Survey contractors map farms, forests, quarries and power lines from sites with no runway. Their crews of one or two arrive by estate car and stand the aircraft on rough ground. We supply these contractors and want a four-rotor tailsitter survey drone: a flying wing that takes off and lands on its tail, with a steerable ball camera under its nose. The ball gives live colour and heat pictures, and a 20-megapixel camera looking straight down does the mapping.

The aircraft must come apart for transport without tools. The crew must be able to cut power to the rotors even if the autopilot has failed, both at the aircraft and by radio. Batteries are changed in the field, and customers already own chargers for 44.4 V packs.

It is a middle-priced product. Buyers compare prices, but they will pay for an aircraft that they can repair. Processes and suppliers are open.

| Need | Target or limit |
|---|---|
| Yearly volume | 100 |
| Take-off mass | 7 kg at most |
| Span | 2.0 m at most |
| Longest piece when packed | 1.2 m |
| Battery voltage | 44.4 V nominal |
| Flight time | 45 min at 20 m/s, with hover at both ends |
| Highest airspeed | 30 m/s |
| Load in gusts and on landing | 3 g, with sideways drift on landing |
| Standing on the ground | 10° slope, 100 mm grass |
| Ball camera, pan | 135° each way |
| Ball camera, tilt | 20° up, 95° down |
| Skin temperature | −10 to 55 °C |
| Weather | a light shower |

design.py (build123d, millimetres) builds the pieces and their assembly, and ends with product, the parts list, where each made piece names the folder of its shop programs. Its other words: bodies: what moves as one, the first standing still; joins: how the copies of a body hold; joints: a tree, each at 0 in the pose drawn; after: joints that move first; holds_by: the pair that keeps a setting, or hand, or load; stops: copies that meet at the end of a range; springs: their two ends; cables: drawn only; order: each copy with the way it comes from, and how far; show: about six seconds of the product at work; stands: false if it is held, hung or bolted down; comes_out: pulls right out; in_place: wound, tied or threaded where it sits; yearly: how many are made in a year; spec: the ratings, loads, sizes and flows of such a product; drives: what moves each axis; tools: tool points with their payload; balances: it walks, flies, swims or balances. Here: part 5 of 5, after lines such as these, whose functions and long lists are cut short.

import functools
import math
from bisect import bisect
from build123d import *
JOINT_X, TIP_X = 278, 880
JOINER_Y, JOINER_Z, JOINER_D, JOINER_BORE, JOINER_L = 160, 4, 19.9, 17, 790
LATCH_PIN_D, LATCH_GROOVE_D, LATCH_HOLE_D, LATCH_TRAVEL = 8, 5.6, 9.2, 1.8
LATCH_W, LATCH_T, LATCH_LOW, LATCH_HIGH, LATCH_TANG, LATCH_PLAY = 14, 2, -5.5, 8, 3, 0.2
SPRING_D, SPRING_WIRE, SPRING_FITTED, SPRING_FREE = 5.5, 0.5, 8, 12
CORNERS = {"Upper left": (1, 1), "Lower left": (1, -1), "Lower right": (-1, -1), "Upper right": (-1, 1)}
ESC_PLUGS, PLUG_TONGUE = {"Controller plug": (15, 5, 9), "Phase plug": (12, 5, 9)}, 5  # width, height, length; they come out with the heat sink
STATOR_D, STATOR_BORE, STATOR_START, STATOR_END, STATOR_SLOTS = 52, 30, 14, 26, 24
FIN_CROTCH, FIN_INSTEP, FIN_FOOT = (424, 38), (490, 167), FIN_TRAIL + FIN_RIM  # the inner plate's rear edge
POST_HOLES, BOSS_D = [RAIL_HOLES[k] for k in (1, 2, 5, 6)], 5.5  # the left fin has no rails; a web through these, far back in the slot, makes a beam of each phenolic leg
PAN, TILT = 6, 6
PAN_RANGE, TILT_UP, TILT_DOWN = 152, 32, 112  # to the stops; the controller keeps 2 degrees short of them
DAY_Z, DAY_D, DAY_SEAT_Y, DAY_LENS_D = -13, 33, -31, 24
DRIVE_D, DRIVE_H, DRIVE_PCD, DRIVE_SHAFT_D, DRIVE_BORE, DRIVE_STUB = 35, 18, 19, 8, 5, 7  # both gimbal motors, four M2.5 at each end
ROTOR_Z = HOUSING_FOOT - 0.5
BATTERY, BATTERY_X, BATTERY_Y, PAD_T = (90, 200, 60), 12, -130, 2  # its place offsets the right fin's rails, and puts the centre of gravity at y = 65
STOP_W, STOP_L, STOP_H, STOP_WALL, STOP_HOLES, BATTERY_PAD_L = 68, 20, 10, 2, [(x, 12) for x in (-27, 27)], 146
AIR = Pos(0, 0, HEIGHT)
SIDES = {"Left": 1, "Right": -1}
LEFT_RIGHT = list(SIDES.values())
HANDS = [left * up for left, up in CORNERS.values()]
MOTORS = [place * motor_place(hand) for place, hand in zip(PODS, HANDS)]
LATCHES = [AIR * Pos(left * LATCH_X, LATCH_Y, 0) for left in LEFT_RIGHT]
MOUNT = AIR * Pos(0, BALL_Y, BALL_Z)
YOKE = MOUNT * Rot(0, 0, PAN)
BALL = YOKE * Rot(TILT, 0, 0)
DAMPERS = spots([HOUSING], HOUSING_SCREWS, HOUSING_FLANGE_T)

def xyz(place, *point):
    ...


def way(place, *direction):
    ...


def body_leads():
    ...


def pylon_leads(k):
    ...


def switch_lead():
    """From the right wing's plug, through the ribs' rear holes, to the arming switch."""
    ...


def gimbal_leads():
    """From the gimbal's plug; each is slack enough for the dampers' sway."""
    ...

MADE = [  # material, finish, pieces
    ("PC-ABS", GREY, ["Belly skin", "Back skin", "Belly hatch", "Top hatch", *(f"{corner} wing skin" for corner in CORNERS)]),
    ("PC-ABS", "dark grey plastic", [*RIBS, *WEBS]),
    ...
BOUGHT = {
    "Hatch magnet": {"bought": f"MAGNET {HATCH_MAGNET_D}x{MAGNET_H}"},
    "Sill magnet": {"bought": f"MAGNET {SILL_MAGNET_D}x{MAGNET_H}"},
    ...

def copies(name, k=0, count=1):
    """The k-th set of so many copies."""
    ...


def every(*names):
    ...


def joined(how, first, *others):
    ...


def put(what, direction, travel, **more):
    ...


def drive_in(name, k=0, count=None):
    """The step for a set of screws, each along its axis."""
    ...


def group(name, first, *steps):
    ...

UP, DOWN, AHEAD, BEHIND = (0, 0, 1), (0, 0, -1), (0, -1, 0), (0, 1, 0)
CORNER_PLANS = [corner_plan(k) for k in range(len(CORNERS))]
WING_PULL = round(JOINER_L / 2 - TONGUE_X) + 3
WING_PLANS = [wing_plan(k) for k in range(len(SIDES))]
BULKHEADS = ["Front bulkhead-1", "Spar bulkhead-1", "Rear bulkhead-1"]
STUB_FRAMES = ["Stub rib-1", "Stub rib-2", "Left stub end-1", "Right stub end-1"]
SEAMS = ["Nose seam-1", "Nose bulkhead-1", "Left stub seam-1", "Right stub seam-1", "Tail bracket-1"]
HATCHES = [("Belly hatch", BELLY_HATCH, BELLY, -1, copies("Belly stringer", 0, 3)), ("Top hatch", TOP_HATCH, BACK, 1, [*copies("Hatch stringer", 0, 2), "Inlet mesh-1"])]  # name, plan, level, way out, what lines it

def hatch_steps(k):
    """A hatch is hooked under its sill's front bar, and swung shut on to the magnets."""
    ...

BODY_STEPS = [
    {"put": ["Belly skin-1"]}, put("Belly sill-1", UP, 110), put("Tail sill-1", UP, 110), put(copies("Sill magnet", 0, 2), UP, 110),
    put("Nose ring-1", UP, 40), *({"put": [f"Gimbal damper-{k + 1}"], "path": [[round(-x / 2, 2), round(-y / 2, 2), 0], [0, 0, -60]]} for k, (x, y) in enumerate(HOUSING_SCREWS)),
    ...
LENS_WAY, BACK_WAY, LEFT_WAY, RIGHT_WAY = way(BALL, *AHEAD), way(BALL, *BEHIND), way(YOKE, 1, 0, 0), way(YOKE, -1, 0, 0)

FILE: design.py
GIMBAL_STEPS = [
    put(["Gimbal stator-1", "Gimbal rotor-1"], DOWN, 30), drive_in("Pan stator screw"), put("Ring magnet-1", UP, 8), put("Angle board-1", UP, 8), drive_in("Pan board screw"),
    drive_in("Pan stop screw"), put("Yoke-1", DOWN, 20), drive_in("Pan rotor screw"),
    group("ball", "Front shell-1", put(["Day window-1", "Thermal window-1"], LENS_WAY, 20), put(["Gimbal stator-2", "Gimbal rotor-2"], LEFT_WAY, 25), {"put": every("Tilt rotor screw"), "path": [way(BALL, -10, 0, 0), way(BALL, 0, 40, 0)]},
          put(["Idler inner ring-1", "Idler outer ring-1"], RIGHT_WAY, 10),
          group("cameras", "Camera plate-1", put(["Day camera-1", "Thermal camera-1"], LENS_WAY, 10), drive_in("Camera screw"), put("Ball gyro-1", BACK_WAY, 10)), put("@cameras", BACK_WAY, 55), drive_in("Camera plate screw"),
          put("Rear shell-1", BACK_WAY, 25), drive_in("Shell screw")),
    put("@ball", DOWN, 100), put("Idler axle-1", RIGHT_WAY, 15), drive_in("Axle screw"), drive_in("Tilt stop screw"), drive_in("Tilt stator screw"), put("Ring magnet-2", LEFT_WAY, 8), put("Angle board-2", LEFT_WAY, 8),
    drive_in("Tilt board screw"), put("Side cap-1", LEFT_WAY, 20), put("Side cap-2", RIGHT_WAY, 20), drive_in("Cap screw", 0, 1), drive_in("Cap screw", 1, 1)]

ROTOR_NAMES = [f"{corner.lower()} rotor" for corner in CORNERS]
spin = lambda turns: {name: -360 * turns * hand for name, hand in zip(ROTOR_NAMES, HANDS)}

product = {
    "name": "Tailsitter survey drone",
    "yearly": 100,
    "pieces": {**{name: {"folder": name.lower().replace(" ", "_"), "material": material, "finish": finish} for material, finish, names in MADE for name in names}, **BOUGHT},
    "bodies": {
        "body": ["Belly skin-1"],
        **{f"{side.lower()} wing": plan["copies"] for side, plan in zip(SIDES, WING_PLANS)},
        **{f"{side.lower()} latch": plan["latch"] for side, plan in zip(SIDES, WING_PLANS)},
        **{name: plan["turning"] for name, plan in zip(ROTOR_NAMES, CORNER_PLANS)},
        "yoke": ["Yoke-1", "Gimbal rotor-1", "Ring magnet-1", "Gimbal stator-2", "Angle board-2", "Side cap-1", "Side cap-2", "Idler axle-1", "Idler inner ring-1",
                 *every("Pan rotor screw", "Tilt stator screw", "Tilt board screw", "Axle screw", "Tilt stop screw", "Cap screw")],
        "ball": ["Front shell-1", "Rear shell-1", "Gimbal rotor-2", "Ring magnet-2", "Idler outer ring-1", "Camera plate-1", "Ball gyro-1", "Day camera-1", "Thermal camera-1", "Day window-1", "Thermal window-1",
                 *every("Tilt rotor screw", "Camera screw", "Camera plate screw", "Shell screw")]},
    # Strips back the seams of nose, leading edges and tail. At the trailing edges the skins close on a wedge of adhesive, laid before they are shut, which is not drawn
    "joins": [
        *joined("glue", "Belly skin-1", "Back skin-1", "Belly sill-1", "Tail sill-1", "Nose ring-1", "Sensor bracket-1", "Sensor ring-1", *SEAMS, *BULKHEADS, *STUB_FRAMES),
        *joined("glue", "Back skin-1", "Top sill-1", "Nose sill-1", *SEAMS, *BULKHEADS, *STUB_FRAMES),
        *(join for keel in copies("Keel", 0, 2) for join in joined("glue", keel, "Deck-1", "Belly sill-1", "Body socket-1", *BULKHEADS)),
        *joined("glue", "Body socket-1", *STUB_FRAMES),
        *joined("glue", "Deck-1", BULKHEADS[0], BULKHEADS[2], "Battery pad-1", "Autopilot pad-1"), ["Autopilot-1", "Autopilot pad-1", "glue"],
        *(join for k, (name, *_, lining) in enumerate(HATCHES) for join in joined("glue", f"{name}-1", f"Hatch hook-{k + 1}", *lining, *copies("Hatch magnet", k, 2))),
        *joined("glue", "Tail sill-1", *copies("Sill magnet", 0, 2)), *joined("glue", "Top sill-1", "Finger well-1", *copies("Sill magnet", 1, 2)),
        *([*pair, "magnet"] for pair in zip(copies("Hatch magnet", 0, 4), copies("Sill magnet", 0, 4))),
        *joined("glue", "Lens hood-1", "Sensor bracket-1", "Belly window-1"),
        *joined("tie", "Battery strap-1", "Battery-1", "Deck-1"), *joined("tie", "Battery strap-2", "Battery-1", "Deck-1"), ["Battery plug-1", "Battery socket-1", "press"],
        ["Gimbal socket-1", "Nose seam-1", "glue"], ["Gimbal plug-1", "Gimbal socket-1", "press"], ["Ball gyro-1", "Camera plate-1", "glue"],
        *([*pair, "glue"] for pair in zip(copies("Ring magnet", 0, 2), copies("Gimbal rotor", 0, 2))),
        *joined("glue", "Front shell-1", "Day window-1", "Thermal window-1", "Idler outer ring-1"), ["Idler inner ring-1", "Idler axle-1", "glue"],
        *(join for plan in WING_PLANS for join in plan["joins"])],
    # The wings slide only to be taken off for transport.
    "joints": [
        {"name": "pan", "type": "hinge", "on": "body", "moves": "yoke", "at": xyz(MOUNT, 0, 0, ROTOR_Z + DRIVE_H / 2), "axis": [0, 0, 1], "range": [-PAN_RANGE - PAN, PAN_RANGE - PAN]},
        {"name": "tilt", "type": "hinge", "on": "yoke", "moves": "ball", "at": xyz(YOKE, 0, 0, 0), "axis": LEFT_WAY, "range": [-TILT_UP - TILT, TILT_DOWN - TILT]},
        *(joint for k, (side, left) in enumerate(zip(map(str.lower, SIDES), LEFT_RIGHT)) for joint in (
            {"name": f"{side} latch", "type": "slide", "on": "body", "moves": f"{side} latch", "at": xyz(LATCHES[k], 0, 0, 0), "axis": [0, 0, 1], "range": [0, LATCH_TRAVEL]},
            {"name": f"{side} wing", "type": "slide", "on": "body", "moves": f"{side} wing", "at": xyz(AIR, left * JOINT_X, JOINER_Y, JOINER_Z), "axis": [left, 0, 0], "range": [0, WING_PULL], "comes_out": True,
             "after": {f"{side} latch": LATCH_TRAVEL}, "holds_by": [f"Latch plate-{k + 1}", f"Latch pin-{k + 1}"]})),
        *({"name": name, "type": "hinge", "on": f"{name.split()[1]} wing", "moves": name, "at": xyz(place, 0, 0, STATOR_START), "axis": way(place, 0, 0, 1)} for name, place in zip(ROTOR_NAMES, MOTORS))],
    "stops": [
        *({"joint": "pan", "at": at - PAN, "between": ["Yoke-1", "Pan stop screw-1"]} for at in (-PAN_RANGE, PAN_RANGE)),
        *({"joint": "tilt", "at": at - TILT, "between": ["Front shell-1", "Tilt stop screw-1"]} for at in (-TILT_UP, TILT_DOWN)),
        *(stop for k, side in enumerate(SIDES) for stop in (
            {"joint": f"{side.lower()} wing", "at": 0, "between": [f"{side} root block-1", f"{side} stub end-1"]},
            {"joint": f"{side.lower()} latch", "at": 0, "between": [f"Latch plate-{k + 1}", f"Latch pin-{k + 1}"]},
            {"joint": f"{side.lower()} latch", "at": LATCH_TRAVEL, "between": [f"Latch plate-{k + 1}", f"{side} stub end-1"]}))],
    "springs": [{"copy": f"Latch spring-{k + 1}", "from": [f"{side.lower()} latch", xyz(LATCHES[k], 0, 0, LATCH_HIGH)], "to": ["body", xyz(LATCHES[k], 0, 0, LATCH_HIGH + SPRING_FITTED)]} for k, side in enumerate(SIDES)],
    "drives": [
        # 31.8 mN m an ampere. Hover: 9,400 rpm, 0.35 N m and 20 N each. Full throttle: 12,000 rpm, 0.57 N m and 32 N each, together 1.6 times the weight.
        *({"joint": name, "by": [f"Motor stator-{k + 1}", f"Motor bell-{k + 1}"], "rated": 0.45, "peak": 0.6, "speed": 72000} for k, name in enumerate(ROTOR_NAMES)),
        *({"joint": name, "by": [f"Gimbal stator-{k + 1}", f"Gimbal rotor-{k + 1}"], "rated": 0.06, "peak": 0.1, "speed": 120} for k, name in enumerate(("pan", "tilt")))],
    "tools": [{"on": "Front shell-1", "at": xyz(BALL, 0, DAY_SEAT_Y, DAY_Z), "payload_kg": 0}],
    "balances": True,
    "stands": False,
    # Battery rail: 12 cells, 44.4 V, fused in the pack, 36 A in hover and 80 A peak, by 8 AWG through the XT90 (90 A) to the power board, its shunt and its main switch.
    #   12 AWG pairs go on to each wing plug (40 A), 16 AWG pairs to each speed controller's plug (rated 40 A, limited to 20), and three phase leads from its other plug to each motor.
    #   Each wing's loom is made up on a board and laid in before the upper skin: a power contact's cup takes two 16 AWG wires, and the bus leads are spliced behind the plug.
    #   The motors have no encoder and no brake: the controllers sense the windings and brake through them.
    # Four step-down converters of 3 A on the power board, each behind its own 2 A fuse, ahead of the main switch:
    #   12 V, 2 A drawn: the gimbal controller. Through the gimbal's plug it drives the pan and the tilt motor (1 A each), and reads both angle boards and the ball's gyro.
    #   12 V, 1.2 A drawn: the survey computer with its three cameras, and, through the autopilot's CAN ports, both antennas and the pitot.
    #   5 V, 0.1 A drawn: the control receiver alone, through two of the four cores of its stop lead.
    #   5 V, 0.7 A drawn: the autopilot, which feeds both rangefinders. Its six-core lead carries 5 V, 12 V, two returns and the readings of current and voltage.
    # Each lead to the power board has a plug of its own kind: JST XH (3 A) for the gimbal, and JST PH (2 A) with 2 pins for the computer, 3 for the switch, 4 for the stop lead and 6 for the autopilot.
    # The five small contacts of a wing plug: CAN (2) and 12 V from the autopilot (grey), and on the left two-wire Ethernet from the survey computer to the data link (blue); they return by the power minus.
    #   On the right, the two that are left over take the arming switch's pair (yellow).
    # Every other grey or blue lead, and each black one to a camera or the gimbal, is a multi-core cable that holds its own return. The leads to yoke and ball twist in the pan shaft.
    # The compass is in the positioning antenna, 400 mm from the battery's leads and 190 from the nearest speed controller.
    # Stop: the main switch cuts both wings off the battery, whatever the autopilot does. It is open at power-up; each push of at least 0.3 s on the arming switch in the right fin (yellow) closes or opens it,
    #   and the receiver's stop lead opens it by radio. Pulling the XT90 isolates everything.
    "cables": [*body_leads(), *(cable for k in range(len(CORNERS)) for cable in pylon_leads(k)), switch_lead(), *gimbal_leads()],
    "order": [
        *BODY_STEPS, group("gimbal", "Pan housing-1", *GIMBAL_STEPS), put("@gimbal", DOWN, 40), put(copies("Housing screw", 0, len(DAMPERS)), UP, 50),
        {"put": ["Gimbal plug-1"], "path": [[0, -PLUG_TONGUE - 2, 0], [0, 0, 40]]}, put("Nose cover-1", UP, 20), drive_in("Cover screw", 0, 1), drive_in("Cover screw", 1, 1),
        {"put": ["Battery-1"], "path": [[0, 0, PAD_T - STOP_H - 0.5], [0, 100, 0], [0, 0, -90]]}, {"put": copies("Battery strap", 0, 2), "in_place": "threaded"}, put("Battery plug-1", DOWN, 90),
        *hatch_steps(0), *hatch_steps(1),
        put("Joiner-1", (1, 0, 0), JOINER_L), *(step for plan in WING_PLANS for step in plan["steps"]), *(step for plan in CORNER_PLANS for step in plan["last"])],
    "show": [
        {"move": spin(2), "seconds": 1.2},
        {"move": {**spin(5), "pan": 75, "tilt": 30}, "seconds": 1.2, "steady": True},
        {"move": {**spin(9), "pan": -90, "tilt": 55}, "seconds": 1.6, "steady": True},
        {"move": {**spin(12), "pan": -PAN, "tilt": 90 - TILT}, "seconds": 1.2, "steady": True},
        {"move": {**spin(15), "pan": 0, "tilt": 0}, "seconds": 1.2, "steady": True}],
    "spec": {
        "grams": 7000,
        "volts": 44.4,
        "loads": [  # full thrust, a landing at 3 g on each foot with its drift, and the battery at 3 g either way
            {"on": "Motor plate-1", "newtons": 32, "way": way(MOTORS[0], 0, 0, -1)},
            {"on": "Inner fin plate-1", "newtons": 60, "way": list(AHEAD), "at": xyz(AIR, TIP_X, FIN_FOOT, POST_HOLES[-1][1])},
            {"on": "Inner fin plate-1", "newtons": 30, "way": [1, 0, 0], "at": xyz(AIR, TIP_X, FIN_FOOT, POST_HOLES[-1][1])},
            {"on": "Fin rail-1", "newtons": 60, "way": list(AHEAD)},
            {"on": "Battery stop-1", "newtons": 65, "way": list(BEHIND)},
            {"on": "Battery stop-2", "newtons": 65, "way": list(AHEAD)}]},
}
